**Kick-off: heavy electric linear actuator**

A builder of sluice gates and tilting frames needs a rod-type electric actuator to replace hydraulic cylinders and their pipework. We expect to build two a year. It is a premium product: reliability comes before price, but every purchase must earn its place.

**Duty**
- 2,200 kN along the rod, pushing or pulling (about 224 tonnes). The customer's machine keeps side load off the rod.
- 3,500 mm stroke, at 20 mm/s or slightly more under full force.
- 20,000 single strokes at full force.
- Buckling reserve of at least 2.5 with the rod fully out.
- With the power off, it must hold the load at any position. Running past a limit must not damage it.

**What it fits**
- The load's lug enters a 140 mm gap and turns on a 160 mm pin. Its nose radius is 220 mm, and it swings 30 degrees each way.
- The customer's pivoting cradle grips a round seat of 571.5 mm diameter and bears on its two end faces, 601 mm apart. We choose where along the actuator this seat lies.
- Supply is 400 V three-phase, and the site allows a 75 kW motor. The control cabinet stands elsewhere.

**Room and handling**
- No longer than 9.4 m overall with the rod in.
- The drive end must fit a bay 1.2 m wide and 3.4 m high.
- The site crane allows 8.5 tonnes.

**Environment**
It works outdoors in rain and dust, protected to IP55. Routine greasing must not need dismantling.

**Our shop**
We are a heavy machine shop with welding. Our lathe swings 348 mm at most, and we cannot hone a bore 4.5 m deep. Plan around both.

## Design

**What 224 tonnes asks for**

The rod delivers 2,200 kN × 20.6 mm/s = 45 kW. Four cases set the sizes: full push with the rod out, full pull, the drive running into an end stop, and power loss under load.

**Design decisions**

1. **A planetary roller screw, 150 mm with 25 mm lead.** A trapezoidal screw would hold the load by itself. At about 36% efficiency, though, it needs 45 / (0.36 × 0.94) = 133 kW, and the site allows 75. The roller screw, at 85%, needs 57 kW. Its static rating of 6,300 kN is 2.9 times the load. It can be driven backwards, so a brake must hold it.

2. **The thrust housing sits directly behind the cradle seat.** In push, the force runs through the rear bearing, cover and barrel to the bulkhead, whose rear face bears on the cradle. In pull, the bulkhead presses the collar against the cradle. The long front tube carries no working thrust.
   - Thrust bearings inside the gearbox would save the barrel. Its twelve M20 mounting bolts would then see 183 kN each, against a preload of about 178 kN, and the joint would open.
   - A pivot behind the gearbox would lengthen the column by at least 1.6 m.

3. **A hollow rod, 260 mm outside and 177.8 mm inside.** Stress in the plain wall is 2,200 kN / 28,200 mm² = 78 MPa, so buckling decides the size. From the pin to the collar's centre, the extended column is 9.4 m long. With the rod's section all the way, Euler gives 4,100 kN, or 1.9 times the load. The stiffer tube raises the estimate to about 5,900 kN, or 2.7 times.

4. **A 399.6 mm tube in two lengths.** One tube would be over 5 m long, beyond our hone. Two flanges of 610 mm with sixteen M24 bolts join lengths of 2,380 and 2,775 mm. The rod is bought as honed cylinder tube for the same reason.

5. **Two keys along the tube wall stop the rod turning.** Screw torque is 2,200 kN × 25 mm / (2π × 0.85) = 10.3 kN m, about 33 kN on each key. Greased bronze shoes bear on the flanks with 14 MPa. If one 16 mm pin takes a whole key's force, it shears at 164 MPa. Each tube has its own keys, so the middle joint can be parted.

6. **Two opposed spherical roller thrust bearings, 200 × 400 × 122.** Their dynamic rating of 3,200 kN gives (3,200 / 2,200)^(10/3) = 3.5 million turns, or 24,900 strokes of 140 turns. A shim leaves 0.2 mm of float, and springs keep the unloaded rollers on their races. The bearings sit on a sleeve clamped to the screw with 2,400 kN, above the full pull. Twelve M20 jack bolts in the locknut supply this at 480 N m each.

7. **An upright motor on a 30:1 bevel-helical gearbox.** An in-line motor would bring the length to about 9.5 m and block the screw's end, which drives the position switch. Full load needs 10,300 / (30 × 0.94) = 365 N m, against the motor's 484. At 484 N m the rod would push with 2,900 kN, so the inverter limits it to 2,200. The gearbox is rated 15 kN m and its shrink disc 20 kN m. The hollow output floats 1.5 mm each way, so it follows the screw instead of taking its thrust.

8. **Brake, switches, then steel.** Even without friction, the load drives back with only 292 N m, and the spring brake holds 800. Overtravel contacts trip 30 mm past each limit, give or take 11 mm for setting the cams within a degree. Stopping takes an estimated 13 mm, or 27 mm if the brake's DC contact fails. The buffers wait at 75 mm. After 5 mm of rubber, steel meets steel, at about 200 MPa on the front land. That counts a steady 2,200 kN; the blow from the spinning motor's inertia comes on top and must be worked out before release. It may call for longer, softer buffers.

9. **A clevis made of two 76 mm cheeks.** They join the rod eye through a second pin. Their flat ends meet the eye's shoulder, so the link cannot fold. The eye is the weakest section across the pins: 2,200 kN / 13,600 mm² = 162 MPa in tempered 42CrMo4. Its thread relief sees 121 MPa.

10. **Air, grease and cables.** Each stroke moves about 186 litres of air through a filtered breather. Fifteen nipples feed the rod bushes, guide bands, key shoes, pins, thrust bearings and nut. Two of them sit over the upper guide bands with the rod fully out, because from the lower bands' nipples these would get only what spreads round the tube. The nut's nipple is reached through a plug in the tube with the rod at either limit. Power, brake and motor-encoder cables enter the motor's terminal box. One signal cable enters the rear box, and none enters the moving rod.

**Making two a year**

- **Large flanges, bulkhead and cover:** S355 plate, flame cut and milled, because at 571.5 to 610 mm they exceed the lathe's swing.
- **Tubes, barrel, collar:** sawn from hollow bar, then ground or honed. Welded joints need S355 here too.
- **Gland, nut carrier, rear guide:** turned. The gland's 348 mm flange uses the full swing.
- **Thrust sleeve, locknut, pins, clevis:** 42CrMo4, for stress and wear.
- **Bushes, bands, shoes:** phosphor bronze, running on steel or chrome.
- **Rear box:** laser-cut sheet and plate, folded and welded.
- **Bought:** roller screw set, bearings, gearbox, brake motor, couplings, seals, cam switch with encoder.

**Building it from the screw outwards**

1. Weld and finish the tubes. Fit the keys, reaming their pin holes through tube and key together, and bolt the tubes on their dowel.
2. Fit the tip bearing and shoe to the screw. Slide the rod over, then bolt the nut and rear guide on from behind.
3. Fit the barrel, front bearing, sleeve, the rear bearing's shaft washer with its rollers, the thrust washer and the locknut. Tighten the jack bolts, add the rear bearing's housing washer and cup and the tail bearing, grind the shim and close the cover.
4. Draw the tube over the rod from the front and bolt it to the bulkhead.
5. Fit the gland, rod eye, cheeks and pins.
6. Fit the gearbox, centre its output in the float and tighten the shrink disc. Lower the motor on.
7. Fit the guard, rear box and switch. Set the cams and test under load.

For service, jacking screws part the middle joint, the bulkhead and the bearing cover, and the rear box opens from above.

**Check against the brief**

| Target | Verdict |
|---|---|
| 2,200 kN both ways | Static strength met by calculation: the pins bend at about 200 MPa and the eye carries 162, where 42CrMo4 this thick yields at about 500. Fatigue at the pin holes and threads is still to be calculated; load test to follow |
| 3,500 mm stroke | Met: 3,500 between the limit switches |
| 20 mm/s | Met: 20.6 |
| 20,000 strokes | Thrust bearings met: 24,900. Screw to be confirmed: 20,000 × 140 = 2.8 million turns need a dynamic rating of 2,200 × 2.8^(1/3) = 3,101 kN. The order asks for 3,110, and if its maker cannot give that at 150 mm, the screw must grow |
| Buckling 2.5 | Not yet shown: the estimate of 2.7 is less than 10% above the need. A stepped-column calculation with the guides' play and the clevis link must confirm it, or the rod must grow |
| Hold with power off | Met by calculation while the drive is whole: brake 2.7 times the frictionless torque. Missed if a gear or the coupling breaks |
| Overrun without damage | To be tested; estimated stop at 68 mm at worst, buffer at 75. Impact on the steel stops not yet calculated |
| Lug and cradle | Met: 140 mm gap, 160 mm pin, 225 mm from pin centre to rod eye, which clears the 220 mm nose throughout its 30-degree swings, 571.5 × 601 mm seat |
| 400 V, 75 kW | Met: full load needs 57 kW |
| 9.4 m long | Met: 8.54 m |
| 1.2 × 3.4 m bay | Met: 1.03 × 3.01 m |
| 8.5 tonnes | Met by estimate: about 7.4 t as drawn; to be weighed |
| IP55 | Motor met; the rest to be tested |
| Greasing in place | Met: every guide band has a nipple over it with the rod fully out; the tip bearing and shoe are packed for life |
| Cost | Not costed |

**Trade-offs I accept, and one risk I don't**

- A code that asks for a buckling factor of 3.5 limits the push to about 1,690 kN at full stroke.
- Holding depends on the brake and everything between it and the screw. If a gear or the coupling broke, the load would run away, so before release the screw itself must get a second spring brake that catches and holds the full load alone; 0.86 m and 1.1 t are still free for it. This need is missed, and the model doesn't have the second brake. Still to be worked out are its torque, which must exceed the load's frictionless 2,200 kN × 25 mm / 2π = 8.8 kN m, how fast it must bite, the heat it takes in a catch, and a longer, stronger screw end to carry it.
- Each key fits only its own place, because its pin holes are reamed with the tube.
- The gearbox output must be set within 0.5 mm of mid-float, or the gearbox may take thrust.

design.py (build123d, millimetres) builds the pieces and their assembly, and ends with product, the parts list, where each made piece names the folder of its shop programs. Its other words: bodies: what moves as one, the first standing still; joins: how the copies of a body hold; joints: a tree, each at 0 in the pose drawn; stops: copies that meet at the end of a range; couples: gears, screws, belts and cables; cables: drawn only; order: each copy with the way it comes from, and how far; show: about six seconds of the product at work; stands: false if it is held, hung or bolted down; mounted: what a wall, door or bench holds; carries: the load of its use; yearly: how many are made in a year; spec: the ratings, loads, sizes and flows of such a product; drives: what moves each axis; tools: tool points with their payload; unit: two parts of one bought reducer or screw; tolerances: datums, sizes and fits that matter, by piece. Part 1 of 4:

FILE: design.py
"""Heavy electric linear actuator: 2,200 kN, 3,500 mm stroke, roller screw, bevel-helical gearbox and brake motor."""

import math

from build123d import *


# X runs from the clevis tip to the rear box. Round pieces are built along their own Z, front face at z = 0;
# angles about that axis start at the far side (+Y) and rise over the top.
AXIS_Z = 305
FORCE = 2_200_000  # N
STROKE = 3500  # between the limit switches
# The overtravel cams trip 30 past each limit (2.7 degrees of cam, set within 1). The brake stops the loaded rod in 13 more, or in 27 if its DC contact fails
OVERRUN = 75  # from each limit to its buffer
LEAD = 25  # of the roller screw
BEVEL_RATIO, HELICAL_RATIO = 5, 6
MOTOR_RPM = 1480
TAP = {4: (0.7, 3.3), 5: (0.8, 4.2), 6: (1, 5), 8: (1.25, 6.8), 10: (1.5, 8.5), 12: (1.75, 10.2), 16: (2, 14), 20: (2.5, 17.5), 24: (3, 21)}  # pitch, tap drill
CLEAR = {4: 4.5, 5: 5.5, 6: 6.6, 8: 9, 10: 11, 12: 13.5, 16: 17.5, 20: 22, 24: 25}
HEAD = {4: (7, 3), 5: (8.5, 4), 6: (10, 5), 8: (13, 6), 10: (16, 8), 12: (18, 10), 16: (24, 14), 20: (30, 17), 24: (36, 19)}  # ISO 4762: across, key
SINK = {8: (15, 9), 20: (33, 21), 24: (40, 25)}  # counterbores: across, deep
POINT = math.tan(math.radians(31)) / 2  # length of a drill's point for each mm of its diameter
CORD, CORD_GROOVE, CORD_DEPTH = 5, 5.5, 4.25  # O-rings
DOWEL_FIT = 0.03  # dowel holes are reamed so much under size to press, or over size to slide
LIP_SQUEEZE, ROD_SQUEEZE = 1, 2.6  # on the diameter, of shaft seals and of the rod seal
NIPPLE_D, NIPPLE_DEPTH, PORT_D, ACCESS_D, PLUG_THREAD = 10, 12, 20, 24, 10  # M10 x 1, M20 x 1.5 and M24 x 1.5
LIFT_THREAD, PULL_THREAD = 36, 30  # deep: M24 for a hoist ring on top of each heavy flange, and the holes for lifting eyes and pullers

# Clevis: two cheeks on the rod eye
CHEEK_R, CHEEK_T, PIN_SPAN = 135, 76, 360  # the throat takes a lug of 220 nose radius, which brings its own bush
PIN_BORE, PIN_D = 160, 159.94  # H8 / f7
PIN_LEN, PIN_HEAD_D, PIN_HEAD_T = 330, 185, 18
TANG, TANG_SHOULDER = 140, 120
PIN_MIDDLE, PIN_NIPPLE_DEPTH = CHEEK_T + TANG / 2, 80  # the nipple lies behind the head's M20 thread and feeds a cross hole where the shear is nil
PIN_GROOVE, PIN_GROOVE_ANGLES = (250, 12.7, 1.5), (90, 270)  # length, width and depth of the grease grooves, on the unloaded sides
CHEEK_END = TANG_SHOULDER - 0.3  # the cheeks' flat ends meet the tang's shoulder after a third of a degree, so they cannot fold
KEEPER_T, KEEPER_W, KEEPER_SINK, KEEPER_THREAD = 15.88, 170, 16, 28
KEEPER_EDGE = PIN_BORE / 2 - KEEPER_SINK + 0.2
KEEPER_END = PIN_SPAN / 2 + 42
KEEPER_HOLES = [(PIN_SPAN / 2 + x, y) for x in (-22, 22) for y in (-55, 55)]
SLOT_Z, SLOT_W = 2 * CHEEK_T + TANG - 0.5, 17
EYE_LEN, EYE_NECK_D, EYE_TAPER = 225, 220, (135, 180)
EYE_THREAD, EYE_PITCH, EYE_THREAD_LEN = 160, 4, 115  # M160 x 4, screwed home with 15 kN m: the thread takes the pull (121 MPa), the shoulder the push
EYE_RELIEF_R, EYE_RELIEF_W = 4, 16
LOCK_Z, LOCK_LEN, LOCK_DOG, LOCK_POCKET = 55, 50, (12, 8), (12.2, 7)  # the dog point of an ISO 4028 M16 screw stands in a pocket of the eye's stud
PIN_OUTSIDE = [(PIN_HEAD_D, -PIN_HEAD_T, 3), (PIN_HEAD_D, 0, 1), (PIN_D, 0), (PIN_D, PIN_LEN, 4)]
EYE_OUTSIDE = [(2 * CHEEK_R, 0), (2 * CHEEK_R, EYE_TAPER[0]), (EYE_NECK_D, EYE_TAPER[1]), (EYE_NECK_D, EYE_LEN, 1),
               (EYE_THREAD, EYE_LEN), (EYE_THREAD, EYE_LEN + EYE_THREAD_LEN, 3)]

# Rod. Pinned at clevis and collar, the column buckles at 2.7 times the rated push at full stroke, and at 3.5 times or more up to 2,500
ROD_D, ROD_PLAY, ROD_LEN = 260, 0.2, 4590
ROD_CHROME = 0.03  # thick, on top of the ground size
ROD_BORE = 177.8  # cylinder tube, bought peeled, bored true to its outside and honed H9 for the tip shoe
ROD_CIRCLE, ROD_ANGLES, ROD_THREAD = 219, [18 * i for i in range(20)], 45  # M20 in the rod's end
PLUG_LEN, PLUG_SPIGOT, PLUG_DEPTH = 140, 15, 125
PLUG_RELIEF = (EYE_THREAD + 1, PLUG_DEPTH - 10, 10)
PLUG_OUTSIDE = [(ROD_D - ROD_PLAY, 0, 4), (ROD_D - ROD_PLAY, PLUG_LEN), (ROD_BORE - 0.2, PLUG_LEN), (ROD_BORE - 0.2, PLUG_LEN + PLUG_SPIGOT, 2)]
PLUG_INSIDE = [(EYE_THREAD, 0, 1), (EYE_THREAD, PLUG_DEPTH), (0, PLUG_DEPTH)]

# Tube. Each length has its own two keys, which keep the rod from turning
TUBE_D, TUBE_BORE = 399.6, 337  # peeled and bored hollow bar, ground outside and honed
MOUTH_D, MOUTH_LEN = TUBE_BORE + 0.5, 10  # eased at both ends, so that the guide bands cross the joint
KEY_ANGLES, KEY_W, KEY_T = (45, 225), 38.1, 17
KEY_PITCH, KEY_PINS, KEY_END = 230, (7, 10), 46  # hardened pins take each key's 33 kN; the screws between them hold it to the wall
KEY_PIN_D, KEY_PIN_LEN, KEY_PIN_DEPTH, KEY_PIN_WAY = 16, 45, 14, 10  # each stands on a ledge in the key, and has a thread to draw it by
KEY_R = TUBE_BORE / 2 - KEY_T
KEY_BACK = [(KEY_W * k / 6, math.sqrt((TUBE_BORE / 2) ** 2 - (KEY_W * k / 6) ** 2) - KEY_R) for k in (3, 1, -1, -3)]  # three ground facets follow the bore within 0.12
KEY_HEAD_R, KEY_HEAD_D = 199, 26.9
KEY_FEED, KEY_CROSS = (6, 12), (4, 6)  # grease goes into the key's back (size, depth) and out at both flanks (size, height)
BREATHER_ANGLE, DRAIN_ANGLE = 0, 270

# Roller nut between its carrier and the rear guide. Rod, nut and guide are bolted on in turn, all from behind
SCREW_D, NUT_D, NUT_LEN, NUT_CAP, ROLLER_D, ROLLERS = 150, 330, 450, 45, 50, 10
NUT_PILOT_D, NUT_PILOT, NUT_BOSS = 252, 12, 35
NUT_CIRCLE, NUT_ANGLES = 290, [k + 90 + 13.5 * i for k in KEY_ANGLES for i in range(-5, 6) if i]
NUT_BOLT_LEN, NUT_THREAD, ROD_BOLT_LEN = 480, 36, 180
NUT_GREASE_ANGLE, NUT_GREASE_Z, NUT_POCKET = 315, 72, (22, 15)  # its own nipple feeds the rollers; a plug in the tube opens over it at each limit
PISTON_D, CARRIER_LEN, CARRIER_SEAT, CARRIER_WEB, CARRIER_BORE = 332, 220, 25, 165, 180
DOWEL_D, DOWEL_LEN, DOWEL_ANGLES = 20, 50, [k + 90 for k in KEY_ANGLES]
DOWEL_HOLE = (DOWEL_D - DOWEL_FIT, DOWEL_LEN / 2 + 3)
GUIDE_SEAT, GUIDE_SINK, GUIDE_CIRCLE, GUIDE_ANGLES, GUIDE_THREAD = 10, 13, 228, [30 * i for i in range(12)], 28
NOTCH_W, NOTCH_R = 46, KEY_R - 1
BAND_D, BAND_T, BAND_W, BAND_ARC = TUBE_BORE - 0.4, 10, 70, 150
BAND_HOLES, BAND_SINK, BAND_THREAD = (-60, 0, 60), 19.5, 13  # the screws' heads lie 3 under the running face
BAND_ANGLES = [k + 90 for k in KEY_ANGLES]
BAND_OUTSIDE = [(BAND_D, -BAND_W / 2, 1), (BAND_D, BAND_W / 2, 1)]
BAND_INSIDE = [(BAND_D - 2 * BAND_T, -BAND_W / 2), (BAND_D - 2 * BAND_T, BAND_W / 2)]
BAND_GREASE = (BAND_D - 3, -3, 6)
CARRIER_BAND_Z, GUIDE_BAND_Z = 95, 55
AIR_D, AIR_ANGLE, AIR_Z = 12, DOWEL_ANGLES[0], CARRIER_WEB + 10  # the rod's hollow breathes 22 litres a minute through the carrier
SHOE_L, SHOE_W, SHOE_R, SHOE_H, SHOE_HOLES = 210, 70, 135, 29, (-45, 0, 45)  # 14 MPa on the key's flank
SHOE_Z, SHOE_FLOOR, SHOE_SLOT, SHOE_PLAY, SHOE_LEAD_IN, SHOE_THREAD = CARRIER_LEN / 2, NOTCH_R - SHOE_R, KEY_W + 0.4, 0.06, 3, 13
SHOE_GROOVE_D, SHOE_GROOVES = 4, (-50, 0, 50)  # grease grooves across both flanks
CARRIER_GROOVE = (BAND_D - 2 * BAND_T, CARRIER_BAND_Z - BAND_W / 2 - 0.5, BAND_W + 1)
GUIDE_GROOVE = (BAND_D - 2 * BAND_T, GUIDE_BAND_Z - BAND_W / 2 - 0.5, BAND_W + 1)
CARRIER_OUTSIDE = [(PISTON_D, 0, 2), (PISTON_D, CARRIER_LEN, 2)]
CARRIER_PILOT_D = ROD_D - ROD_PLAY + 2 * ROD_CHROME + 0.06  # slides on the chromed rod
CARRIER_INSIDE = [(CARRIER_PILOT_D, 0, 1), (CARRIER_PILOT_D, CARRIER_SEAT), (CARRIER_BORE, CARRIER_SEAT, 1), (CARRIER_BORE, CARRIER_WEB, 1),
                  (NUT_PILOT_D, CARRIER_WEB), (NUT_PILOT_D, CARRIER_LEN, 1)]

# Tip of the screw, in a shoe that slides in the rod; it carries the screw's weight and no thrust
TIP_BEARING = (80, 140, 26)  # 6216-2RS
TIP_SHOE_D, TIP_SHOE_LEN, TIP_SEAT, TIP_SHOULDER_D, TIP_NECK_D = ROD_BORE - 0.4, 70, 45, 124, 96
TIP_GROOVE = (TIP_BEARING[1] + 4, TIP_SEAT - TIP_BEARING[2] - 4.15, 4.15)  # DIN 472 140 x 4
TIP_GREASE = [(TIP_SHOE_D - 3, z, 6) for z in (17, 47)]  # packed for life: the shoe bears with 0.3 MPa
TIP_VENT_D, TIP_VENT_CIRCLE, TIP_VENT_ANGLES = 8, 160, [90 * i for i in range(4)]
TIP_OUTSIDE = [(TIP_SHOE_D, 0, 3), (TIP_SHOE_D, TIP_SHOE_LEN, 3)]
TIP_INSIDE = [(TIP_BEARING[1], 0, 1), (TIP_BEARING[1], TIP_SEAT), (TIP_SHOULDER_D, TIP_SEAT), (TIP_SHOULDER_D, TIP_SHOE_LEN, 1)]

# End stops. Each buffer stands proud of a steel land that takes the drive's whole force: in front through the stop ring
# and stop tube into the nose ring (200 MPa), behind on the bulkhead
BUFFER_T, BUFFER_PROUD, BUFFER_ROOM, FRONT_BUFFER, REAR_BUFFER = 25, 5, 4, (298, 270), (286, 254)
BUFFER_SINK = BUFFER_T - BUFFER_PROUD
STOP_D, STOP_BORE, STOP_RING_LEN, STOP_RING_BORE = 336.2, 311.15, 60, 266
STOP_RING_OUTSIDE = [(TUBE_BORE - 0.2, 0, 1), (TUBE_BORE - 0.2, STOP_RING_LEN, 1)]
STOP_RING_INSIDE = [(STOP_RING_BORE, 0, 2), (STOP_RING_BORE, STOP_RING_LEN - BUFFER_SINK), (FRONT_BUFFER[0] + BUFFER_ROOM, STOP_RING_LEN - BUFFER_SINK),
                    (FRONT_BUFFER[0] + BUFFER_ROOM, STOP_RING_LEN)]

# Nose
GLAND_D, GLAND_FLANGE, GLAND_LEN = 348, 120, 244  # 348 is the most that the lathe swings
GLAND_SEAT, GLAND_CIRCLE, GLAND_ANGLES = 300, 322, [15 + 30 * i for i in range(12)]
BUSH_D, BUSH_LEN, BUSH_Z, GLAND_LAND_D = 280, 65, (35, 165), 266
WIPER_T, ROD_SEAL_T, GLAND_RING_T, GLAND_GREASE_Z = 12, 16, 3, 108
GLAND_GROOVES = [(BUSH_D + 3, z, GLAND_RING_T + 0.15) for z in (BUSH_Z[0] - ROD_SEAL_T - GLAND_RING_T - 0.15, BUSH_Z[1] + BUSH_LEN)]  # snap rings SB 280
GLAND_CORD = (GLAND_SEAT - 2 * CORD_DEPTH, GLAND_FLANGE + 18, CORD_GROOVE)
GLAND_OUTSIDE = [(GLAND_D, 0, 3), (GLAND_D, GLAND_FLANGE, 1), (GLAND_SEAT - 0.08, GLAND_FLANGE), (GLAND_SEAT - 0.08, GLAND_LEN, 2)]
GLAND_INSIDE = [(BUSH_D, 0, 1), (BUSH_D, BUSH_Z[0] + BUSH_LEN), (GLAND_LAND_D, BUSH_Z[0] + BUSH_LEN), (GLAND_LAND_D, BUSH_Z[1]), (BUSH_D, BUSH_Z[1]), (BUSH_D, GLAND_LEN, 1)]
BUSH_FIT, BUSH_BORE = 0.09, ROD_D + 0.15  # the bore closes by the fit as the bush is pressed in
BUSH_OUTSIDE = [(BUSH_D + BUSH_FIT, 0, 1.5), (BUSH_D + BUSH_FIT, BUSH_LEN, 1.5)]
BUSH_INSIDE = [(BUSH_BORE, 0, 1.5), (BUSH_BORE, BUSH_LEN, 1.5)]
BUSH_GROOVE = (ROD_D + 3, BUSH_LEN / 2 - 3, 6)
NOSE_D, NOSE_T, NOSE_THREAD = 425, 50, 35
NOSE_PILOTS = GLAND_ANGLES[1::3]  # these four holes go right through, to hold the ring on the mill; their screws are set in sealant
NOSE_SPIGOT_D, NOSE_LEN = TUBE_BORE - 0.1, 76  # the spigot centres the ring, backs its weld and carries the stop tube
NOSE_OUTSIDE = [(NOSE_D, 0), (NOSE_D, NOSE_T), (NOSE_SPIGOT_D, NOSE_T), (NOSE_SPIGOT_D, NOSE_LEN, 1)]
NOSE_INSIDE = [(GLAND_SEAT, 0, 1.5), (GLAND_SEAT, NOSE_LEN)]

# Flanged joints: all take M24 bolts on one circle
BOLT_CIRCLE, BOLT_LEN, MIDDLE_BOLT_LEN, BOLT_THREAD = 520, 120, 90, 50
MIDDLE_ANGLES = [11.25 + 22.5 * i for i in range(16)]
BARREL_ANGLES = [9 + 18 * i for i in range(20)]
THROUGH_ANGLES = [36 * i for i in range(10)]
FRONT_JACKS, REAR_JACKS = [22.5, 157.5, 202.5, 337.5], [45, 135, 225, 315]  # M12 jacking holes part the spigots; their pilots hold the plates on the mill
BARREL_JACKS = [54, 126, 234, 306]
JACK_THREAD = 30
CLOCK_ANGLE, CLOCK_D, CLOCK_LEN = 0, 16, 60  # the dowel that keeps both tubes' key pins in line
CLOCK_PRESS, CLOCK_SLIP = (CLOCK_D - DOWEL_FIT, CLOCK_LEN / 2 + 3), (CLOCK_D + DOWEL_FIT, CLOCK_LEN / 2 + 3)
MIDDLE_D, MIDDLE_T, TUBE_SEAT, TUBE_SPIGOT = 610, 76, TUBE_D + 0.15, 15
MIDDLE_CORD_D = 430
MIDDLE_INSIDE = [(TUBE_SEAT, 0, 1), (TUBE_SEAT, MIDDLE_T, 1)]

# Collar: the customer's pivoting cradle grips it, and bears on its front face and on the bulkhead's rear face
COLLAR_D, COLLAR_BORE, COLLAR_LEN = 571.5, 470.4, 500
COLLAR_RING_T, COLLAR_RING_SET, WELD_GAP = 38.1, 12, 0.35
VENT_D, VENT_CIRCLE, VENT_ANGLES = 8.5, 435, [90 * i for i in range(4)]  # vent the hollow while it is welded, and are plug welded afterwards

# Barrel: the housing of the thrust bearings
THRUST = (200, 400, 122)  # 29440 E: static safety 4.1, and 25,000 strokes at the full force
BARREL_D, BARREL_BORE, BARREL_LEN = 450.5, THRUST[1] + 0.45, 611  # the housing washers slide free in the bore; the tail bearing centres the screw
BARREL_SEAT = BARREL_D + 0.15
BULKHEAD_T, TUBE_RECESS, BARREL_RECESS = 101, 10, 6
JOURNAL_D, JOURNAL_FILLET, SHAFT_WAY = 200, 4, 204  # forged on the screw; its shoulder takes the push (280 MPa with the preload)
FRONT_SEAL = (JOURNAL_D, 230, 15)  # DIN 3760
BULKHEAD_CORD_D, COVER_CORD_D = 368, 440
REAR_D, REAR_T, MOUNT_T = 600, 101, 76
HOUSING_LEN = BARREL_LEN - BARREL_RECESS + REAR_T
THRUST_NECK, THRUST_COLLAR, THRUST_COLLAR_D, SLEEVE_BORE = 80, 270, 275, 127.6
SLEEVE_LEN = 2 * THRUST_NECK + THRUST_COLLAR
SLEEVE_CIRCLE, SLEEVE_DOWEL_LEN, PULLER_ANGLES = 166, 40, (0, 180)  # a dowel locks the sleeve to the shoulder; two M12 holes draw it off
SLEEVE_DOWEL_HOLE = (CLOCK_D + DOWEL_FIT, SLEEVE_DOWEL_LEN / 2 + 3)
# The locknut is spun on by hand. Its twelve jack bolts, at 480 N m, then clamp the sleeve with 2,400 kN: the joint stays shut
# at the full pull, and the thread's stress swings by 51 MPa
TAIL_THREAD, TAIL_PITCH, WASHER_T, LOCKNUT_GAP = 125, 4, 15, 3  # M125 x 4
LOCKNUT_D, LOCKNUT_LEN, LOCKNUT_CIRCLE, LOCKNUT_ANGLES, LOCKNUT_THREAD, JACK_BOLT_LEN = 216, 80, 168, [30 * i for i in range(12)], 50, 90
CUP_T, CUP_BORE, CUP_ANGLES = 101, 300, (30, 150, 210, 330)  # M12 from both faces, to carry and draw it by
SPRING_D, SPRING_WIRE, SPRING_POCKET, SPRING_CIRCLE, SPRING_ANGLES = 24, 4.5, (25, 45), 350, [60 * i for i in range(6)]
END_FLOAT, SHIM_D, SHIM_T = 0.2, BARREL_BORE - 0.5, 4  # the shim is ground to the measured stack to leave this float, which the springs take up
WASHER_Z = CUP_T + END_FLOAT / 2
SPRING_LEN, SPRING_FREE = SPRING_POCKET[1] + (SPRING_POCKET[0] - SPRING_D) * POINT + END_FLOAT / 2, 55.5
COVER_RECESS = 2 * (WASHER_Z + THRUST[2]) + THRUST_COLLAR + SHIM_T - HOUSING_LEN
TAIL_BEARING, REAR_SEAL, TAIL_BEARING_Z, COVER_WAY = (110, 170, 28), (110, 140, 12), 16, 132  # 6022; DIN 3760
TAIL_NECK_D, TAIL_CLIP = 115, (106, 122, 4)  # DIN 471 110 x 4: groove, rim, thickness
MOUNT_BORE, MOUNT_RECESS, MOUNT_SPIGOT, CENTRING_WALL = 330, 10, 12, 10
MOUNT_CIRCLE, MOUNT_ANGLES, MOUNT_THREAD = 410, [15 + 30 * i for i in range(12)], 46
CENTRING_LEN = MOUNT_RECESS + MOUNT_T - MOUNT_SPIGOT - 0.5
BUFFER_SEAT = (REAR_BUFFER[0] + BUFFER_ROOM, TUBE_RECESS + BUFFER_SINK)
BULKHEAD_INSIDE = [(TUBE_SEAT, 0, 1), (TUBE_SEAT, TUBE_RECESS), (BUFFER_SEAT[0], TUBE_RECESS), BUFFER_SEAT, (SHAFT_WAY, BUFFER_SEAT[1]),
                   (SHAFT_WAY, BULKHEAD_T - BARREL_RECESS - FRONT_SEAL[2]), (FRONT_SEAL[1], BULKHEAD_T - BARREL_RECESS - FRONT_SEAL[2]),
                   (FRONT_SEAL[1], BULKHEAD_T - BARREL_RECESS, 1), (BARREL_SEAT, BULKHEAD_T - BARREL_RECESS), (BARREL_SEAT, BULKHEAD_T, 1)]
BARREL_FLANGE_INSIDE = [(BARREL_SEAT, 0, 1), (BARREL_SEAT, BARREL_RECESS), (BARREL_BORE, BARREL_RECESS), (BARREL_BORE, REAR_T, 2)]
COVER_SEAT = TAIL_BEARING_Z + TAIL_BEARING[2] + 1
COVER_INSIDE = [(BARREL_BORE, 0, 1), (BARREL_BORE, COVER_RECESS), (TAIL_BEARING[1], COVER_RECESS, 1), (TAIL_BEARING[1], COVER_SEAT), (COVER_WAY, COVER_SEAT),
                (COVER_WAY, REAR_T - MOUNT_RECESS - REAR_SEAL[2]), (REAR_SEAL[1], REAR_T - MOUNT_RECESS - REAR_SEAL[2]), (REAR_SEAL[1], REAR_T - MOUNT_RECESS, 1),
                (MOUNT_BORE, REAR_T - MOUNT_RECESS), (MOUNT_BORE, REAR_T, 1)]
MOUNT_INSIDE = [(MOUNT_BORE, 0, 1), (MOUNT_BORE, MOUNT_T, 1)]
CUP_D, CUP_CHAMFER = BARREL_BORE - 0.08, 3
# The barrel is packed with grease. A nipple over each cup feeds a groove round its rim, and two holes lead on to the bearing's outer side:
# fresh grease passes the rollers on its way to the drain between the bearings, whose plug is out meanwhile
CUP_GREASE_ANGLE, CUP_GREASE_Z, CUP_GROOVE_W, CUP_FEED_D, CUP_FEED_ANGLES = 342, 80, 8, 6, (90, 270)
CUP_GROOVE = (CUP_D - 6, CUP_GREASE_Z - CUP_GROOVE_W / 2, CUP_GROOVE_W)
SLEEVE_SEAT = THRUST[0] + 0.04  # m6
SLEEVE_OUTSIDE = [(SLEEVE_SEAT, 0, 1.5), (SLEEVE_SEAT, THRUST_NECK), (THRUST_COLLAR_D, THRUST_NECK, 2), (THRUST_COLLAR_D, SLEEVE_LEN - THRUST_NECK, 2),
                  (SLEEVE_SEAT, SLEEVE_LEN - THRUST_NECK), (SLEEVE_SEAT, SLEEVE_LEN, 1.5)]
SLEEVE_INSIDE = [(SLEEVE_BORE, 0, JOURNAL_FILLET + 1), (SLEEVE_BORE, SLEEVE_LEN, 1)]  # the front chamfer clears the fillet at the screw's shoulder
WASHER_OUTSIDE = [(THRUST[0] - 1, 0, 1), (THRUST[0] - 1, WASHER_T, 1)]
WASHER_INSIDE = [(TAIL_THREAD + 0.5, 0, 1), (TAIL_THREAD + 0.5, WASHER_T, 1)]
LOCKNUT_OUTSIDE = [(LOCKNUT_D, 0, 2), (LOCKNUT_D, LOCKNUT_LEN, 2)]
LOCKNUT_INSIDE = [(TAIL_THREAD, 0, 1), (TAIL_THREAD, LOCKNUT_LEN, 1)]
CENTRING_OUTSIDE = [(MOUNT_BORE - 0.08, 0, 1.5), (MOUNT_BORE - 0.08, CENTRING_LEN, 1.5)]
CENTRING_INSIDE = [(MOUNT_BORE - 2 * CENTRING_WALL, 0, 1), (MOUNT_BORE - 2 * CENTRING_WALL, CENTRING_LEN, 1)]

# Gearbox, about the point where the motor's axis meets the screw's
CASE_HALF, CASE_FRONT, CASE_REAR, CASE_WALL, CASE_TOP = 170, 197, 185, 22, 820
CASE_OUTLINE = [(-303, -188), (-110, -AXIS_Z), (110, -AXIS_Z), (370, -150), (370, 450), (335, 505), (-303, 505)]
CASE_NECK = [(495, 320, -235, 345), (600, 305, -170, 300), (700, 300, -140, 250), (770, 300, -140, 245)]  # height, length, near side, far side
CASE_HEAD = (350, -165, 265, 55)  # length, near side, far side, thickness
CASE_LUG, CASE_EYE = [(360, 90), (495, 205), (495, 285), (360, 440)], (440, 245)
CASE_PAD, CASE_PAD_PROUD = 80, 12
GEAR_ROOM, GEAR_CENTRES, BEVEL_R = 135, 294, 200
OUTPUT_BEARING, SHAFT_BEARING, INPUT_BEARING_Z = (160, 240, 38), (60, 130, 31), (560, 690)  # 6032, 6312
# The hollow output is clamped to the screw and follows its end float and the thrust bearings' give, so that the gearbox takes no thrust.
# Its bearings' outer rings slide in their seats, and the shrink disc is tightened with the output in the middle of this float
OUTPUT_FLOAT = 1.5  # each way
DRIVE_D, DRIVE_KEY, DRIVE_KEY_X = 105, (28, 16, 250), -145  # DIN 6885
SHRINK, SHRINK_X = (155, 263, 62), 205
INPUT_KEY, MOTOR_KEY = (18, 11, 70), (20, 12, 75)  # DIN 6885
COUPLING_D, COUPLING_Z, COUPLING_HUB, COUPLING_GAP = 160, 770, 85, 40
MOTOR_Z, ADAPTER_D, ADAPTER_T = 1035, 330, 30

# Motor, from its flange up
MOTOR_FLANGE_D, MOTOR_FLANGE_T, MOTOR_SPIGOT_D, MOTOR_CIRCLE, MOTOR_ANGLES = 720, 35, 550, 600, [22.5 + 45 * i for i in range(8)]  # spigot and holes of IEC FF600
MOTOR_D, MOTOR_LEN, MOTOR_SHAFT = 540, 800, (75, 140)
STATOR, STATOR_Z, WINDING = (300, 470, 380), 150, 80
MOTOR_BEARING, MOTOR_BEARING_Z = (80, 170, 39), (10, 750)  # 6316
BRAKE_D, BRAKE_DISC, BRAKE_TOP, FAN_D, FAN_Z = 420, (330, 24, 830), 1024, 560, 1220
MOTOR_ENCODER = (160, 70)  # hollow-shaft, on the brake's back
COWL_D, COWL_Z, COWL_TOP, COWL_EDGE, CANOPY_D, STUB_D, STUB_TOP = 660, 655, 1490, 105, 470, 60, 1670
TBOX_W, TBOX_Y, TBOX_LID, TBOX_Z, TBOX_WALL = 400, (-335, -495), 40, (240, 720), 8
PEDESTAL_W, PEDESTAL_Z, LEAD_WAY, LEAD_Z = 300, (295, 650), (190, 90), 580
STUDS_X, STUDS_Z, STUD_Y, POWER_Z, SIGNAL_Z, CONTROL_Z, GLAND_Y = (-70, 0, 70), (420, 480), -405, 335, 600, 655, -420

# Guard over the shrink disc, and the rear box
GUARD_D, GUARD_BORE, GUARD_LEN, GUARD_PLATE_T = 520.7, 469.9, 147, 12.7
GUARD_CIRCLE, GUARD_ANGLES = 495, [22.5 + 45 * i for i in range(8)]
GUARD_SEAT, GUARD_SEAT_LEN = 472, 7  # milled in both ends of the drum: four pilots in a row hold the switch within 0.2 of the screw's axis
GUARD_SPIGOT_D, GUARD_SPIGOT = GUARD_SEAT - 0.18, 3.18
BOX_L, BOX_W, BOX_H, BOX_FLOOR, SHEET_T, SHEET_R, SEAM = 690, 275, 225, 75, 2.66, 3, 0.3
BOX_HOLES = [(y, z) for y in (-92, 92) for z in (-50, 50)]
RIM_T, RIM_W, LID_H, LID_PLAY, BOX_GAP = 6.35, 22, 20, 1, 0.15
LID_L, LID_W = BOX_L + 2 * (SHEET_T + LID_PLAY), BOX_W + 2 * (SHEET_T + LID_PLAY)
GASKET_T, GASKET_FIT, BOX_GASKET = 7, 5, (230, 146)  # closed-cell EPDM, free and squeezed
BOX_SPACER, LID_SPACER, LID_WASHER = (16, 10.5), (10, 6.4), (12, 6.4, 1.6)  # the screws clamp on spacers in the gaskets
SPACER_GRIP = 0.96  # the foam's holes are this much of the spacers' size, and keep them while the screws go in
RIM_L, RIM_WIDTH = BOX_L - 2 * (RIM_T + BOX_GAP), BOX_W - 2 * (SHEET_T + BOX_GAP)
LID_HOLES = [((RIM_L - RIM_W) * (i / 3 - 0.5), side * (RIM_WIDTH - RIM_W) / 2) for i in range(4) for side in (-1, 1)]
BRACKET_D, BRACKET_LEN, BRACKET_SEAT, BRACKET_SPIGOT, BRACKET_WAY, BRACKET_THREAD, KEYHOLE_D = 120, 105, 84, 8, 122, 14, 10
SWITCH_D, SWITCH_LEN, SWITCH_FLANGE, SWITCH_PILOT, SWITCH_CIRCLE, SWITCH_ANGLES = 86, 230, 14, (70, 5), 102, [45 + 90 * i for i in range(4)]
SWITCH_SOCKET, SWITCH_SHAFT_D, STUB_END_D, BELLOWS, BELLOWS_HUB, ENCODER = 52, 12, 20, (45, 30, 52), 18, (58, 65)
STUB_KEY, SWITCH_KEY = (6, 6, 14), (4, 4, 14)  # DIN 6885
BRACKET_OUTSIDE = [(BRACKET_SEAT - 0.06, -BRACKET_SPIGOT, 1), (BRACKET_SEAT - 0.06, 0), (BRACKET_D, 0), (BRACKET_D, BRACKET_LEN, 1)]
BRACKET_INSIDE = [(SWITCH_PILOT[0], -BRACKET_SPIGOT, 0.5), (SWITCH_PILOT[0], BRACKET_LEN, 1)]
STRIP_X, STRIP_HOLES, STANDOFF, SOCKET_D, SOCKET_Z = 520, (-75, 75), (7.1, 10), 25, 40
EARTH_D, EARTH_LEN, EARTH_AT = 6, 16, (80, -55)  # from the terminal strip
EARTH_WASHER = (11, 6.4, 0.7)  # DIN 6797 A, pressed flat

# Stations along X, rod retracted
PIN_X = CHEEK_R
LINK_X = PIN_X + PIN_SPAN
PLUG_X = LINK_X + EYE_LEN
CARRIER_X = PLUG_X + PLUG_LEN + ROD_LEN - CARRIER_SEAT
NUT_X = CARRIER_X + CARRIER_LEN
GUIDE_X = NUT_X + NUT_LEN + NUT_BOSS - GUIDE_SEAT
STOP_X = CARRIER_X - STROKE - OVERRUN - BUFFER_PROUD  # the front stop's steel land
TIP_X = STOP_X + CARRIER_SEAT - 10 - TIP_SHOE_LEN  # the shoe never leaves the rod
GLAND_X = 985
NOSE_X = GLAND_X + GLAND_FLANGE
FRONT_TUBE_X = NOSE_X + NOSE_T
MIDDLE_X = 3550
REAR_TUBE_X = MIDDLE_X - TUBE_SPIGOT
COLLAR_X = 5800
BULKHEAD_X = COLLAR_X + COLLAR_LEN
BARREL_X = BULKHEAD_X + BULKHEAD_T - BARREL_RECESS
SLEEVE_X = BARREL_X + WASHER_Z + THRUST[2] - THRUST_NECK
LOCKNUT_X = SLEEVE_X + SLEEVE_LEN + WASHER_T + LOCKNUT_GAP
COVER_X = BARREL_X + HOUSING_LEN
MOUNT_X = COVER_X + REAR_T
GEAR_X = MOUNT_X + MOUNT_T + CASE_FRONT
GUARD_X = GEAR_X + CASE_REAR
BRACKET_X = GUARD_X + GUARD_LEN + GUARD_PLATE_T
BOX_X = BRACKET_X + GASKET_FIT
BELLOWS_X = BRACKET_X + BELLOWS[1]
SWITCH_X = BRACKET_X + BRACKET_LEN
STUB_KEY_X, SWITCH_KEY_X = BELLOWS_X + 2, BELLOWS_X + BELLOWS[2] - BELLOWS_HUB + 2
FRONT_TUBE_LEN = REAR_TUBE_X - 0.5 - FRONT_TUBE_X
REAR_TUBE_LEN = BULKHEAD_X + TUBE_RECESS - 0.1 - REAR_TUBE_X
STOP_TUBE_LEN = STOP_X - STOP_RING_LEN - NOSE_X - NOSE_LEN
KEY_PIN_X = [MIDDLE_X + KEY_PITCH * (i + 0.5) for i in range(-KEY_PINS[0], KEY_PINS[1])]
KEY_SCREW_X = [x - KEY_PITCH / 2 for x in KEY_PIN_X if x - KEY_PITCH / 2 != MIDDLE_X]
FRONT_KEY = (STOP_X + 0.5, REAR_TUBE_X - 1 - STOP_X - 0.5)  # start and length; these keys shut the stop ring in
REAR_KEY = (REAR_TUBE_X, KEY_PIN_X[-1] + KEY_END - REAR_TUBE_X)
# Greased with the rod at either limit: the shoes through the keys, the bands through the wall, and the nut through an access plug
KEY_GREASE_X = [CARRIER_X + SHOE_Z + SHOE_GROOVES[-1] - s for s in (STROKE, 0)]
BAND_GREASE_X = [CARRIER_X + CARRIER_BAND_Z - STROKE, GUIDE_X + GUIDE_BAND_Z - STROKE, CARRIER_X + CARRIER_BAND_Z]
ACCESS_X = [NUT_X + NUT_GREASE_Z - s for s in (STROKE, 0)]
PORT_X = COLLAR_X - 80
GUIDE_LEN = BULKHEAD_X + TUBE_RECESS - BUFFER_PROUD - OVERRUN - GUIDE_X
GUIDE_OUTSIDE = [(PISTON_D, 0, 2), (PISTON_D, GUIDE_LEN, 2)]
GUIDE_INSIDE = [(NUT_PILOT_D, 0, 1), (NUT_PILOT_D, GUIDE_SEAT), (SHAFT_WAY, GUIDE_SEAT, 1), (SHAFT_WAY, GUIDE_LEN - GUIDE_SINK, 1),
                (NUT_PILOT_D, GUIDE_LEN - GUIDE_SINK), (NUT_PILOT_D, GUIDE_LEN, 1)]

FLIP = Rot(X=180)
CUT = Mode.SUBTRACT
UP = (Align.CENTER, Align.CENTER, Align.MIN)


# ---------------------------------------------------------------- sections, holes and places

def chamfered(outside, inside):
    """The corners (diameter, z) of a turned section, outside then inside, both from front to rear. A third number is a chamfer."""
    loop, sides = [*outside, *reversed(inside)], ([], [])
    for k, corner in enumerate(loop):
        here = Vector(corner[0] / 2, corner[1])
        spots = [here]
        if len(corner) > 2:
            spots = [here + (Vector(n[0] / 2, n[1]) - here).normalized() * corner[2] for n in (loop[k - 1], loop[(k + 1) % len(loop)])]
        sides[k >= len(outside)].extend((2 * p.X, p.Y) for p in spots)
    return sides[0], sides[1][::-1]


def half_section(outside, inside=None):
    outer, inner = chamfered(outside, inside or [(0, outside[0][1]), (0, outside[-1][1])])
    with BuildSketch(Plane.XZ) as section:
        Polygon(*[(d / 2, z) for d, z in outer + inner[::-1]], align=None)
    return section.sketch


def ring_section(outer, inner, start, length):
    return half_section([(outer, start), (outer, start + length)], [(inner, start), (inner, start + length)])


def groove_section(groove, beyond):
    """A groove (floor diameter, z, width), cut from the diameter beyond."""
    return ring_section(max(groove[0], beyond), min(groove[0], beyond), groove[1], groove[2])


def plate_section(outer, inside):
    return half_section([(outer, 0), (outer, inside[-1][1])], inside)


def hole_of(steps):
    """A hole that enters at z = 0 and runs down through the steps (diameter, depth)."""
    with BuildPart() as hole:
        revolve(half_section([(d, -depth) for d, depth in reversed([(steps[0][0], min(steps[0][1], 0) - 1), *steps])]), Axis.Z)
    return hole.part


def drilled(d, depth):
    with BuildPart() as hole:
        revolve(half_section([(0.01, -depth - d * POINT), (d, -depth), (d, 1)]), Axis.Z)
    return hole.part


def reamed(d, depth):
    drill = round(d) - 0.5
    return hole_of([(d + 1, 0), (d, 0.5), (d, depth), (drill, depth), (0.01, depth + drill * POINT)])


def tapped(d, depth, through=False):
    """A tapped hole with a chamfered mouth; a blind one is drilled three pitches deeper."""
    pitch, core = TAP[d]
    bottom = depth + 3 * pitch
    return hole_of([(d + 1, 0), (d, 0.5), (d, depth), *([] if through else [(core, depth), (core, bottom), (0.01, bottom + core * POINT)])])


def counterbored(d, depth):
    return hole_of([(SINK[d][0], SINK[d][1]), (CLEAR[d], SINK[d][1]), (CLEAR[d], depth + 1)])


def jacking_hole(depth, d=12, thread=JACK_THREAD):
    """Tapped at the face where it enters, and clear behind."""
    return hole_of([(d + 1, 0), (d, 0.5), (d, thread), (CLEAR[d], thread + 0.5), (CLEAR[d], depth + 1)])


def nipple_hole(depth):
    return hole_of([(NIPPLE_D, NIPPLE_DEPTH), (NIPPLE_D - 1, NIPPLE_DEPTH), (NIPPLE_D - 1, depth)])


def on_circle(circle, angles, z=0, front=False):
    """Places on a bolt circle that look rearward, or forward from a front face."""
    return [Rot(Z=a) * Pos(circle / 2, 0, z) * (FLIP if front else Location()) for a in angles]


def radial(r, angle, z):
    """A place that looks outward from the axis."""
    return Rot(Z=angle) * Pos(r, 0, z) * Rot(Y=90)


def station(x):
    return Pos(x, 0, AXIS_Z) * Location(Plane.YZ)


def on_top(d, length):
    """The place of a lifting hole."""
    return radial(d / 2, 90, length / 2)


def on_tube(stations, angles, start, length, r=TUBE_D / 2):
    return [radial(r, a, x - start) for a in angles for x in stations if start < x < start + length]


def tube_nipples(start, length):
    return on_tube(BAND_GREASE_X, [0], start, length) + on_tube(KEY_GREASE_X, KEY_ANGLES, start, length)


def on_key(stations, start, length):
    """Places on the back of a key, which lies against the tube."""
    return [Pos(start + length / 2 - x, 0, KEY_T) for x in stations if start < x < start + length]


def key_flanks(start, length):
    """The mouth of a key's cross hole for grease."""
    return [place * Pos(0, KEY_W / 2, KEY_CROSS[1] - KEY_T) * Rot(X=-90) for place in on_key(KEY_GREASE_X, start, length)]


def band_screw_places(r, z):
    return [radial(r, a + b, z) for a in BAND_ANGLES for b in BAND_HOLES]


def channel(width, height):
    """Section of a folded sheet channel, open at the top, with its floor's underside at 0."""
    with BuildSketch() as section:
        with Locations((0, height)):
            RectangleRounded(width, 2 * height, SHEET_R + SHEET_T)
            RectangleRounded(width - 2 * SHEET_T, 2 * (height - SHEET_T), SHEET_R, mode=CUT)
        split(bisect_by=Plane.XZ.offset(-height))
    return section.sketch


def tray(length, width, height):
    """Four walls folded up from one blank; the corner seams are welded."""
    bend = SHEET_R + SHEET_T
    with BuildPart() as folded:
        extrude(Plane.YZ * channel(width, height), length / 2 - bend, both=True)
        extrude(Plane.XZ * channel(length, height), width / 2 - bend, both=True)
        with Locations(*[(0, side * (width - SHEET_T) / 2, bend) for side in (-1, 1)]):
            Box(length - 2 * (SHEET_T + SEAM), SHEET_T, height - bend, align=UP)
        with Locations(*[(side * (length - SHEET_T) / 2, 0, bend) for side in (-1, 1)]):
            Box(SHEET_T, width - 2 * (SHEET_T + SEAM), height - bend, align=UP)
    return folded.part


def keyway(key, shaft_d, z, play=0.0):
    """The room of a DIN 6885 key on the +X side of a shaft along Z, from z on."""
    width, height, length = key
    with BuildPart() as room:
        with BuildSketch(Plane.YZ.offset(shaft_d / 2 - 0.6 * height)):
            with Locations((0, z + length / 2)):
                SlotOverall(length, width, rotation=90)
        extrude(amount=height + play)
    return room.part


# ---------------------------------------------------------------- clevis and rod

def cheek_outline():
    with BuildSketch() as outline:
        with Locations((PIN_SPAN / 2, 0)):
            SlotCenterToCenter(PIN_SPAN, 2 * CHEEK_R)
        split(bisect_by=Plane.YZ.offset(PIN_SPAN + CHEEK_END), keep=Keep.BOTTOM)
    return outline.sketch


def make_cheek():
    with BuildPart() as cheek:
        extrude(cheek_outline(), CHEEK_T)
        with Locations((0, 0, CHEEK_T), (PIN_SPAN, 0, CHEEK_T)):
            add(hole_of([(PIN_BORE + 3, 0), (PIN_BORE, 1.5), (PIN_BORE, CHEEK_T + 1)]), mode=CUT)
        with Locations(*[(x, y, CHEEK_T) for x, y in KEEPER_HOLES]):
            add(hole_of([(13, 0), (12, 0.5), (12, KEEPER_THREAD), (TAP[12][1], KEEPER_THREAD), (TAP[12][1], CHEEK_T + 1)]), mode=CUT)
    return cheek.part


PIN_ENDS = [Pos(Z=-PIN_HEAD_T) * FLIP, Pos(Z=PIN_LEN)]
PIN_NIPPLE = PIN_ENDS[0] * Pos(Z=-PIN_NIPPLE_DEPTH)


def make_pin():
    length, width, depth = PIN_GROOVE
    with BuildPart() as pin:
        revolve(half_section(PIN_OUTSIDE), Axis.Z)
        with Locations((PIN_BORE / 2, 0, SLOT_Z)):  # slot for the keeper
            Box(2 * KEEPER_SINK, PIN_BORE, SLOT_W, align=UP, mode=CUT)
        with Locations(*PIN_ENDS):  # M20 for a lifting eye or a puller
            add(tapped(20, PULL_THREAD), mode=CUT)
        with Locations(PIN_ENDS[0]):
            add(drilled(TAP[20][1], PIN_NIPPLE_DEPTH - 1), mode=CUT)
        with Locations(PIN_NIPPLE):
            add(nipple_hole(PIN_HEAD_T + PIN_MIDDLE - PIN_NIPPLE_DEPTH), mode=CUT)
        with Locations(radial(PIN_BORE / 2, PIN_GROOVE_ANGLES[0], PIN_MIDDLE)):
            Hole((NIPPLE_D - 1) / 2)
        with BuildSketch(*[radial(PIN_BORE / 2, a, PIN_MIDDLE) for a in PIN_GROOVE_ANGLES]):
            SlotOverall(length, width)
        extrude(amount=-depth, mode=CUT)
    return pin.part


def make_keeper():
    with BuildPart() as keeper:
        with BuildSketch():
            with Locations(((KEEPER_EDGE + KEEPER_END) / 2, 0)):
                RectangleRounded(KEEPER_END - KEEPER_EDGE, KEEPER_W, 10)
            with Locations(*KEEPER_HOLES):
                Circle(CLEAR[12] / 2, mode=CUT)
        extrude(amount=KEEPER_T)
    return keeper.part


def make_rod_eye():
    with BuildPart() as eye:
        with BuildSketch(Plane.XZ):
            with BuildLine():
                Polyline(*[(d / 2, z) for d, z in chamfered(EYE_OUTSIDE, [(0, 0), (0, EYE_LEN + EYE_THREAD_LEN)])[0]], (0, EYE_LEN + EYE_THREAD_LEN), (0, -CHEEK_R))
                CenterArc((0, 0), CHEEK_R, 270, 90)
            make_face()
        revolve(axis=Axis.Z)
        with BuildSketch(Plane.XZ), Locations((EYE_THREAD / 2, EYE_LEN + EYE_RELIEF_W / 2)):  # the thread's relief runs into the shoulder on a radius
            SlotOverall(EYE_RELIEF_W, 2 * EYE_RELIEF_R, rotation=90)
        revolve(axis=Axis.Z, mode=CUT)
        with Locations(radial(EYE_THREAD / 2, 0, EYE_LEN + LOCK_Z)):
            add(drilled(*LOCK_POCKET), mode=CUT)
        with Locations(*[(side * (TANG / 2 + 50), 0, TANG_SHOULDER) for side in (-1, 1)]):  # the two flats of the tang
            Box(100, 300, 300, align=(Align.CENTER, Align.CENTER, Align.MAX), mode=CUT)
        with Locations(radial(TANG / 2, 0, 0)):
            add(hole_of([(PIN_BORE + 3, 0), (PIN_BORE, 1.5), (PIN_BORE, TANG - 1.5), (PIN_BORE + 3, TANG)]), mode=CUT)
    return eye.part


def make_rod_plug():
    with BuildPart() as plug:
        revolve(half_section(PLUG_OUTSIDE, [*PLUG_INSIDE, (0, PLUG_LEN + PLUG_SPIGOT)]), Axis.Z)
        revolve(groove_section(PLUG_RELIEF, EYE_THREAD - 2), Axis.Z, mode=CUT)
        with Locations(radial(ROD_D / 2, 0, LOCK_Z)):  # the set screw that locks the eye
            Hole(8, (ROD_D - EYE_THREAD) / 2 + 5)
    return plug.part


def make_rod():
    with BuildPart() as rod:
        revolve(ring_section(ROD_D - ROD_PLAY, ROD_BORE, 0, ROD_LEN), Axis.Z)
        with Locations(*on_circle(ROD_CIRCLE, ROD_ANGLES, ROD_LEN)):
            add(tapped(20, ROD_THREAD), mode=CUT)
    return rod.part


def make_nut_carrier():
    with BuildPart() as carrier:
        revolve(half_section(CARRIER_OUTSIDE, CARRIER_INSIDE), Axis.Z)
        revolve(groove_section(CARRIER_GROOVE, PISTON_D + 2), Axis.Z, mode=CUT)
        with Locations(*on_circle(ROD_CIRCLE, ROD_ANGLES, CARRIER_WEB)):
            Hole(CLEAR[20] / 2)
        with Locations(*on_circle(NUT_CIRCLE, NUT_ANGLES, CARRIER_LEN)):
            add(tapped(20, NUT_THREAD), mode=CUT)
        with Locations(*on_circle(NUT_CIRCLE, DOWEL_ANGLES, CARRIER_LEN)):
            add(reamed(*DOWEL_HOLE), mode=CUT)
        with Locations(*[radial(SHOE_R, a, SHOE_Z) for a in KEY_ANGLES]):
            Box(CARRIER_LEN + 2, SHOE_W, 50, align=UP, mode=CUT)
            with Locations(*[(x, 0) for x in SHOE_HOLES]):
                add(tapped(8, SHOE_THREAD), mode=CUT)
        with Locations(*band_screw_places(CARRIER_GROOVE[0] / 2, CARRIER_BAND_Z)):
            add(tapped(6, BAND_THREAD), mode=CUT)
        with Locations(radial(PISTON_D / 2, AIR_ANGLE, AIR_Z)):
            Hole(AIR_D / 2, 45)
    return carrier.part


def make_rear_guide():
    with BuildPart() as guide:
        revolve(half_section(GUIDE_OUTSIDE, GUIDE_INSIDE), Axis.Z)
        revolve(groove_section(GUIDE_GROOVE, PISTON_D + 2), Axis.Z, mode=CUT)
        with Locations(*on_circle(GUIDE_CIRCLE, GUIDE_ANGLES)):
            Hole(CLEAR[12] / 2)
        with Locations(*[radial(NOTCH_R, a, GUIDE_LEN / 2) for a in KEY_ANGLES]):
            Box(GUIDE_LEN + 2, NOTCH_W, 50, align=UP, mode=CUT)
        with Locations(*band_screw_places(GUIDE_GROOVE[0] / 2, GUIDE_BAND_Z)):
            add(tapped(6, BAND_THREAD), mode=CUT)
    return guide.part


def make_guide_band():
    with BuildPart() as band:
        revolve(Rot(Z=-BAND_ARC / 2) * half_section(BAND_OUTSIDE, BAND_INSIDE), Axis.Z, BAND_ARC)
        revolve(groove_section(BAND_GREASE, BAND_D + 2), Axis.Z, mode=CUT)
        with Locations(*[radial(BAND_D / 2, a, 0) for a in BAND_HOLES]):
            add(hole_of([(BAND_SINK, 0), (CLEAR[6], (BAND_SINK - CLEAR[6]) / 2), (CLEAR[6], BAND_T + 1)]), mode=CUT)
    return band.part


def make_key_shoe():
    with BuildPart() as shoe:
        Box(SHOE_L, SHOE_W - SHOE_PLAY, SHOE_H, align=UP)
        with Locations((0, 0, SHOE_FLOOR)):
            Box(SHOE_L, SHOE_SLOT, SHOE_H, align=UP, mode=CUT)
        chamfer([e for e in shoe.edges().filter_by(Axis.Z) if abs(e.center().Y) < SHOE_SLOT / 2 + 1], SHOE_LEAD_IN)
        with Locations(*[(x, 0, SHOE_FLOOR) for x in SHOE_HOLES]):
            add(counterbored(8, SHOE_FLOOR), mode=CUT)
        with Locations(*[(x, side * SHOE_SLOT / 2, SHOE_FLOOR) for x in SHOE_GROOVES for side in (-1, 1)]):
            Cylinder(SHOE_GROOVE_D / 2, SHOE_H, align=UP, mode=CUT)
    return shoe.part

def make_tip_shoe():
    with BuildPart() as shoe:
        revolve(half_section(TIP_OUTSIDE, TIP_INSIDE), Axis.Z)
        revolve(groove_section(TIP_GROOVE, TIP_BEARING[1] - 2), Axis.Z, mode=CUT)
        for groove in TIP_GREASE:
            revolve(groove_section(groove, TIP_SHOE_D + 2), Axis.Z, mode=CUT)
        with Locations(*on_circle(TIP_VENT_CIRCLE, TIP_VENT_ANGLES)):
            Hole(TIP_VENT_D / 2)
    return shoe.part


def flat_ring(outer, inner, thickness):
    with BuildPart() as ring:
        with BuildSketch():
            Circle(outer / 2)
            Circle(inner / 2, mode=CUT)
        extrude(amount=thickness)
    return ring.part


def make_front_buffer():
    return flat_ring(*FRONT_BUFFER, BUFFER_T)


def make_rear_buffer():
    return flat_ring(*REAR_BUFFER, BUFFER_T)


def make_stop_tube():
    return flat_ring(STOP_D, STOP_BORE, STOP_TUBE_LEN)


def make_stop_ring():
    with BuildPart() as ring:
        revolve(half_section(STOP_RING_OUTSIDE, STOP_RING_INSIDE), Axis.Z)
    return ring.part


# ---------------------------------------------------------------- tube

def make_gland():
    with BuildPart() as gland:
        revolve(half_section(GLAND_OUTSIDE, GLAND_INSIDE), Axis.Z)
        for groove in GLAND_GROOVES:
            revolve(groove_section(groove, BUSH_D - 2), Axis.Z, mode=CUT)
        revolve(groove_section(GLAND_CORD, GLAND_SEAT + 2), Axis.Z, mode=CUT)
        with Locations(*on_circle(GLAND_CIRCLE, GLAND_ANGLES)):
            Hole(CLEAR[12] / 2, GLAND_FLANGE + 1)
        with Locations(radial(GLAND_D / 2, 0, GLAND_GREASE_Z)):
            add(nipple_hole(45), mode=CUT)
    return gland.part


def make_rod_bush():
    with BuildPart() as bush:
        revolve(half_section(BUSH_OUTSIDE, BUSH_INSIDE), Axis.Z)
        revolve(groove_section(BUSH_GROOVE, ROD_D - 2), Axis.Z, mode=CUT)
    return bush.part


def make_nose_ring():
    with BuildPart() as ring:
        revolve(half_section(NOSE_OUTSIDE, NOSE_INSIDE), Axis.Z)
        with Locations(*on_circle(GLAND_CIRCLE, GLAND_ANGLES, front=True)):
            add(tapped(12, NOSE_THREAD), mode=CUT)
        with Locations(*on_circle(GLAND_CIRCLE, NOSE_PILOTS)):
            Hole(TAP[12][1] / 2)
    return ring.part


def tube_section(start, length):
    with BuildPart() as tube:
        revolve(half_section([(TUBE_D, 0), (TUBE_D, length)], [(MOUTH_D, 0), (TUBE_BORE, MOUTH_LEN), (TUBE_BORE, length - MOUTH_LEN), (MOUTH_D, length)]), Axis.Z)
        with Locations(*on_tube(KEY_PIN_X, KEY_ANGLES, start, length)):
            Hole((KEY_PIN_D - DOWEL_FIT) / 2, 40)
        with Locations(*on_tube(KEY_SCREW_X, KEY_ANGLES, start, length, KEY_HEAD_R)):
            add(hole_of([(KEY_HEAD_D + 4, -2), (CLEAR[12], (KEY_HEAD_D - CLEAR[12]) / 2), (CLEAR[12], 40)]), mode=CUT)
        with Locations(*tube_nipples(start, length)):
            add(nipple_hole(40), mode=CUT)
        with Locations(*on_tube(ACCESS_X, [NUT_GREASE_ANGLE], start, length)):
            Hole(ACCESS_D / 2, 40)
    return tube.part


UPPER_NIPPLES = on_tube(BAND_GREASE_X, [180], FRONT_TUBE_X, FRONT_TUBE_LEN)  # over the upper guide bands with the rod fully out


def make_front_tube():
    with BuildPart() as tube:
        add(tube_section(FRONT_TUBE_X, FRONT_TUBE_LEN))
        with Locations(*UPPER_NIPPLES):
            add(nipple_hole(40), mode=CUT)
    return tube.part


def make_rear_tube():
    with BuildPart() as tube:
        add(tube_section(REAR_TUBE_X, REAR_TUBE_LEN))
        with Locations(*[radial(TUBE_D / 2, a, PORT_X - REAR_TUBE_X) for a in (BREATHER_ANGLE, DRAIN_ANGLE)]):
            Hole(PORT_D / 2, 40)
    return tube.part


def key_section(start, length):
    with BuildPart() as key:
        with BuildSketch(Plane.YZ):
            Polygon((-KEY_W / 2, 0), (KEY_W / 2, 0), *KEY_BACK, align=None)
        extrude(amount=length / 2, both=True)
        with Locations(*on_key(KEY_SCREW_X, start, length)):
            add(tapped(12, KEY_T + 1, through=True), mode=CUT)
        with Locations(*on_key(KEY_PIN_X, start, length)):
            add(reamed(KEY_PIN_D + DOWEL_FIT, KEY_PIN_DEPTH), mode=CUT)
            Hole(KEY_PIN_WAY / 2)
        with Locations(*on_key(KEY_GREASE_X, start, length)):
            add(drilled(*KEY_FEED), mode=CUT)
        with Locations(*key_flanks(start, length)):
            Hole(KEY_CROSS[0] / 2)
    return key.part


def make_front_key():
    return key_section(*FRONT_KEY)


def make_key():  # in the rear tube
    return key_section(*REAR_KEY)


def make_front_flange():
    with BuildPart() as flange:
        revolve(plate_section(MIDDLE_D, MIDDLE_INSIDE), Axis.Z)
        revolve(ring_section(MIDDLE_CORD_D + CORD_GROOVE, MIDDLE_CORD_D - CORD_GROOVE, MIDDLE_T - CORD_DEPTH, CORD_DEPTH), Axis.Z, mode=CUT)
        with Locations(*on_circle(BOLT_CIRCLE, MIDDLE_ANGLES, MIDDLE_T)):
            add(tapped(24, BOLT_THREAD), mode=CUT)
        with Locations(*on_circle(BOLT_CIRCLE, FRONT_JACKS, MIDDLE_T)):
            add(jacking_hole(MIDDLE_T), mode=CUT)
        with Locations(*on_circle(BOLT_CIRCLE, [CLOCK_ANGLE], MIDDLE_T)):
            add(reamed(*CLOCK_SLIP), mode=CUT)
        with Locations(on_top(MIDDLE_D, MIDDLE_T)):
            add(tapped(24, LIFT_THREAD), mode=CUT)
    return flange.part


def make_rear_flange():
    with BuildPart() as flange:
        revolve(plate_section(MIDDLE_D, MIDDLE_INSIDE), Axis.Z)
        with Locations(*on_circle(BOLT_CIRCLE, MIDDLE_ANGLES, MIDDLE_T)):
            add(counterbored(24, MIDDLE_T), mode=CUT)
        with Locations(*on_circle(BOLT_CIRCLE, REAR_JACKS, front=True)):
            add(jacking_hole(MIDDLE_T), mode=CUT)
        with Locations(*on_circle(BOLT_CIRCLE, [CLOCK_ANGLE], front=True)):
            add(reamed(*CLOCK_PRESS), mode=CUT)
        with Locations(on_top(MIDDLE_D, MIDDLE_T)):
            add(tapped(24, LIFT_THREAD), mode=CUT)
    return flange.part


def make_collar():
    with BuildPart() as collar:
        revolve(ring_section(COLLAR_D, COLLAR_BORE, 0, COLLAR_LEN), Axis.Z)
        with Locations(*on_circle(BOLT_CIRCLE, BARREL_ANGLES, COLLAR_LEN)):
            add(tapped(24, BOLT_THREAD), mode=CUT)
    return collar.part


def make_collar_ring():
    with BuildPart() as ring:
        add(flat_ring(COLLAR_BORE - WELD_GAP, TUBE_SEAT, COLLAR_RING_T))
        with Locations(*on_circle(VENT_CIRCLE, VENT_ANGLES)):
            Hole(VENT_D / 2)
    return ring.part


# ---------------------------------------------------------------- barrel and thrust bearings

def make_bulkhead():
    with BuildPart() as bulkhead:
        revolve(plate_section(COLLAR_D, BULKHEAD_INSIDE), Axis.Z)
        revolve(ring_section(BULKHEAD_CORD_D + CORD_GROOVE, BULKHEAD_CORD_D - CORD_GROOVE, TUBE_RECESS, CORD_DEPTH), Axis.Z, mode=CUT)
        with Locations(*on_circle(BOLT_CIRCLE, BARREL_ANGLES, BULKHEAD_T)):
            add(counterbored(24, BULKHEAD_T), mode=CUT)
        with Locations(*on_circle(BOLT_CIRCLE, BARREL_JACKS, front=True)):
            add(jacking_hole(BULKHEAD_T), mode=CUT)
        with Locations(on_top(COLLAR_D, BULKHEAD_T)):
            add(tapped(24, LIFT_THREAD), mode=CUT)
    return bulkhead.part


BARREL_NIPPLE = radial(BARREL_D / 2, CUP_GREASE_ANGLE, CUP_GREASE_Z)
FLANGE_NIPPLE = radial(REAR_D / 2, CUP_GREASE_ANGLE, REAR_T + COVER_RECESS - SHIM_T - CUP_GREASE_Z)
CUP_FEEDS = [radial(CUP_GROOVE[0] / 2, a, CUP_GREASE_Z) for a in CUP_FEED_ANGLES]


def make_barrel():
    with BuildPart() as barrel:
        revolve(ring_section(BARREL_D, BARREL_BORE, 0, BARREL_LEN), Axis.Z)
        with Locations(BARREL_NIPPLE):
            add(nipple_hole(50), mode=CUT)
        with Locations(radial(BARREL_D / 2, DRAIN_ANGLE, BARREL_LEN / 2)):  # lets the old grease out
            Hole(PORT_D / 2, 50)
    return barrel.part


def make_barrel_flange():
    with BuildPart() as flange:
        revolve(plate_section(REAR_D, BARREL_FLANGE_INSIDE), Axis.Z)
        with Locations(*on_circle(BOLT_CIRCLE, BARREL_ANGLES, REAR_T)):
            add(tapped(24, BOLT_THREAD), mode=CUT)
        with Locations(*on_circle(BOLT_CIRCLE, BARREL_JACKS, REAR_T)):
            add(jacking_hole(REAR_T), mode=CUT)
        with Locations(*on_circle(BOLT_CIRCLE, THROUGH_ANGLES, front=True)):
            add(counterbored(20, REAR_T), mode=CUT)
        with Locations(FLANGE_NIPPLE):
            add(nipple_hole((REAR_D - BARREL_BORE) / 2 + 1), mode=CUT)
        with Locations(on_top(REAR_D, REAR_T)):
            add(tapped(24, LIFT_THREAD), mode=CUT)
    return flange.part
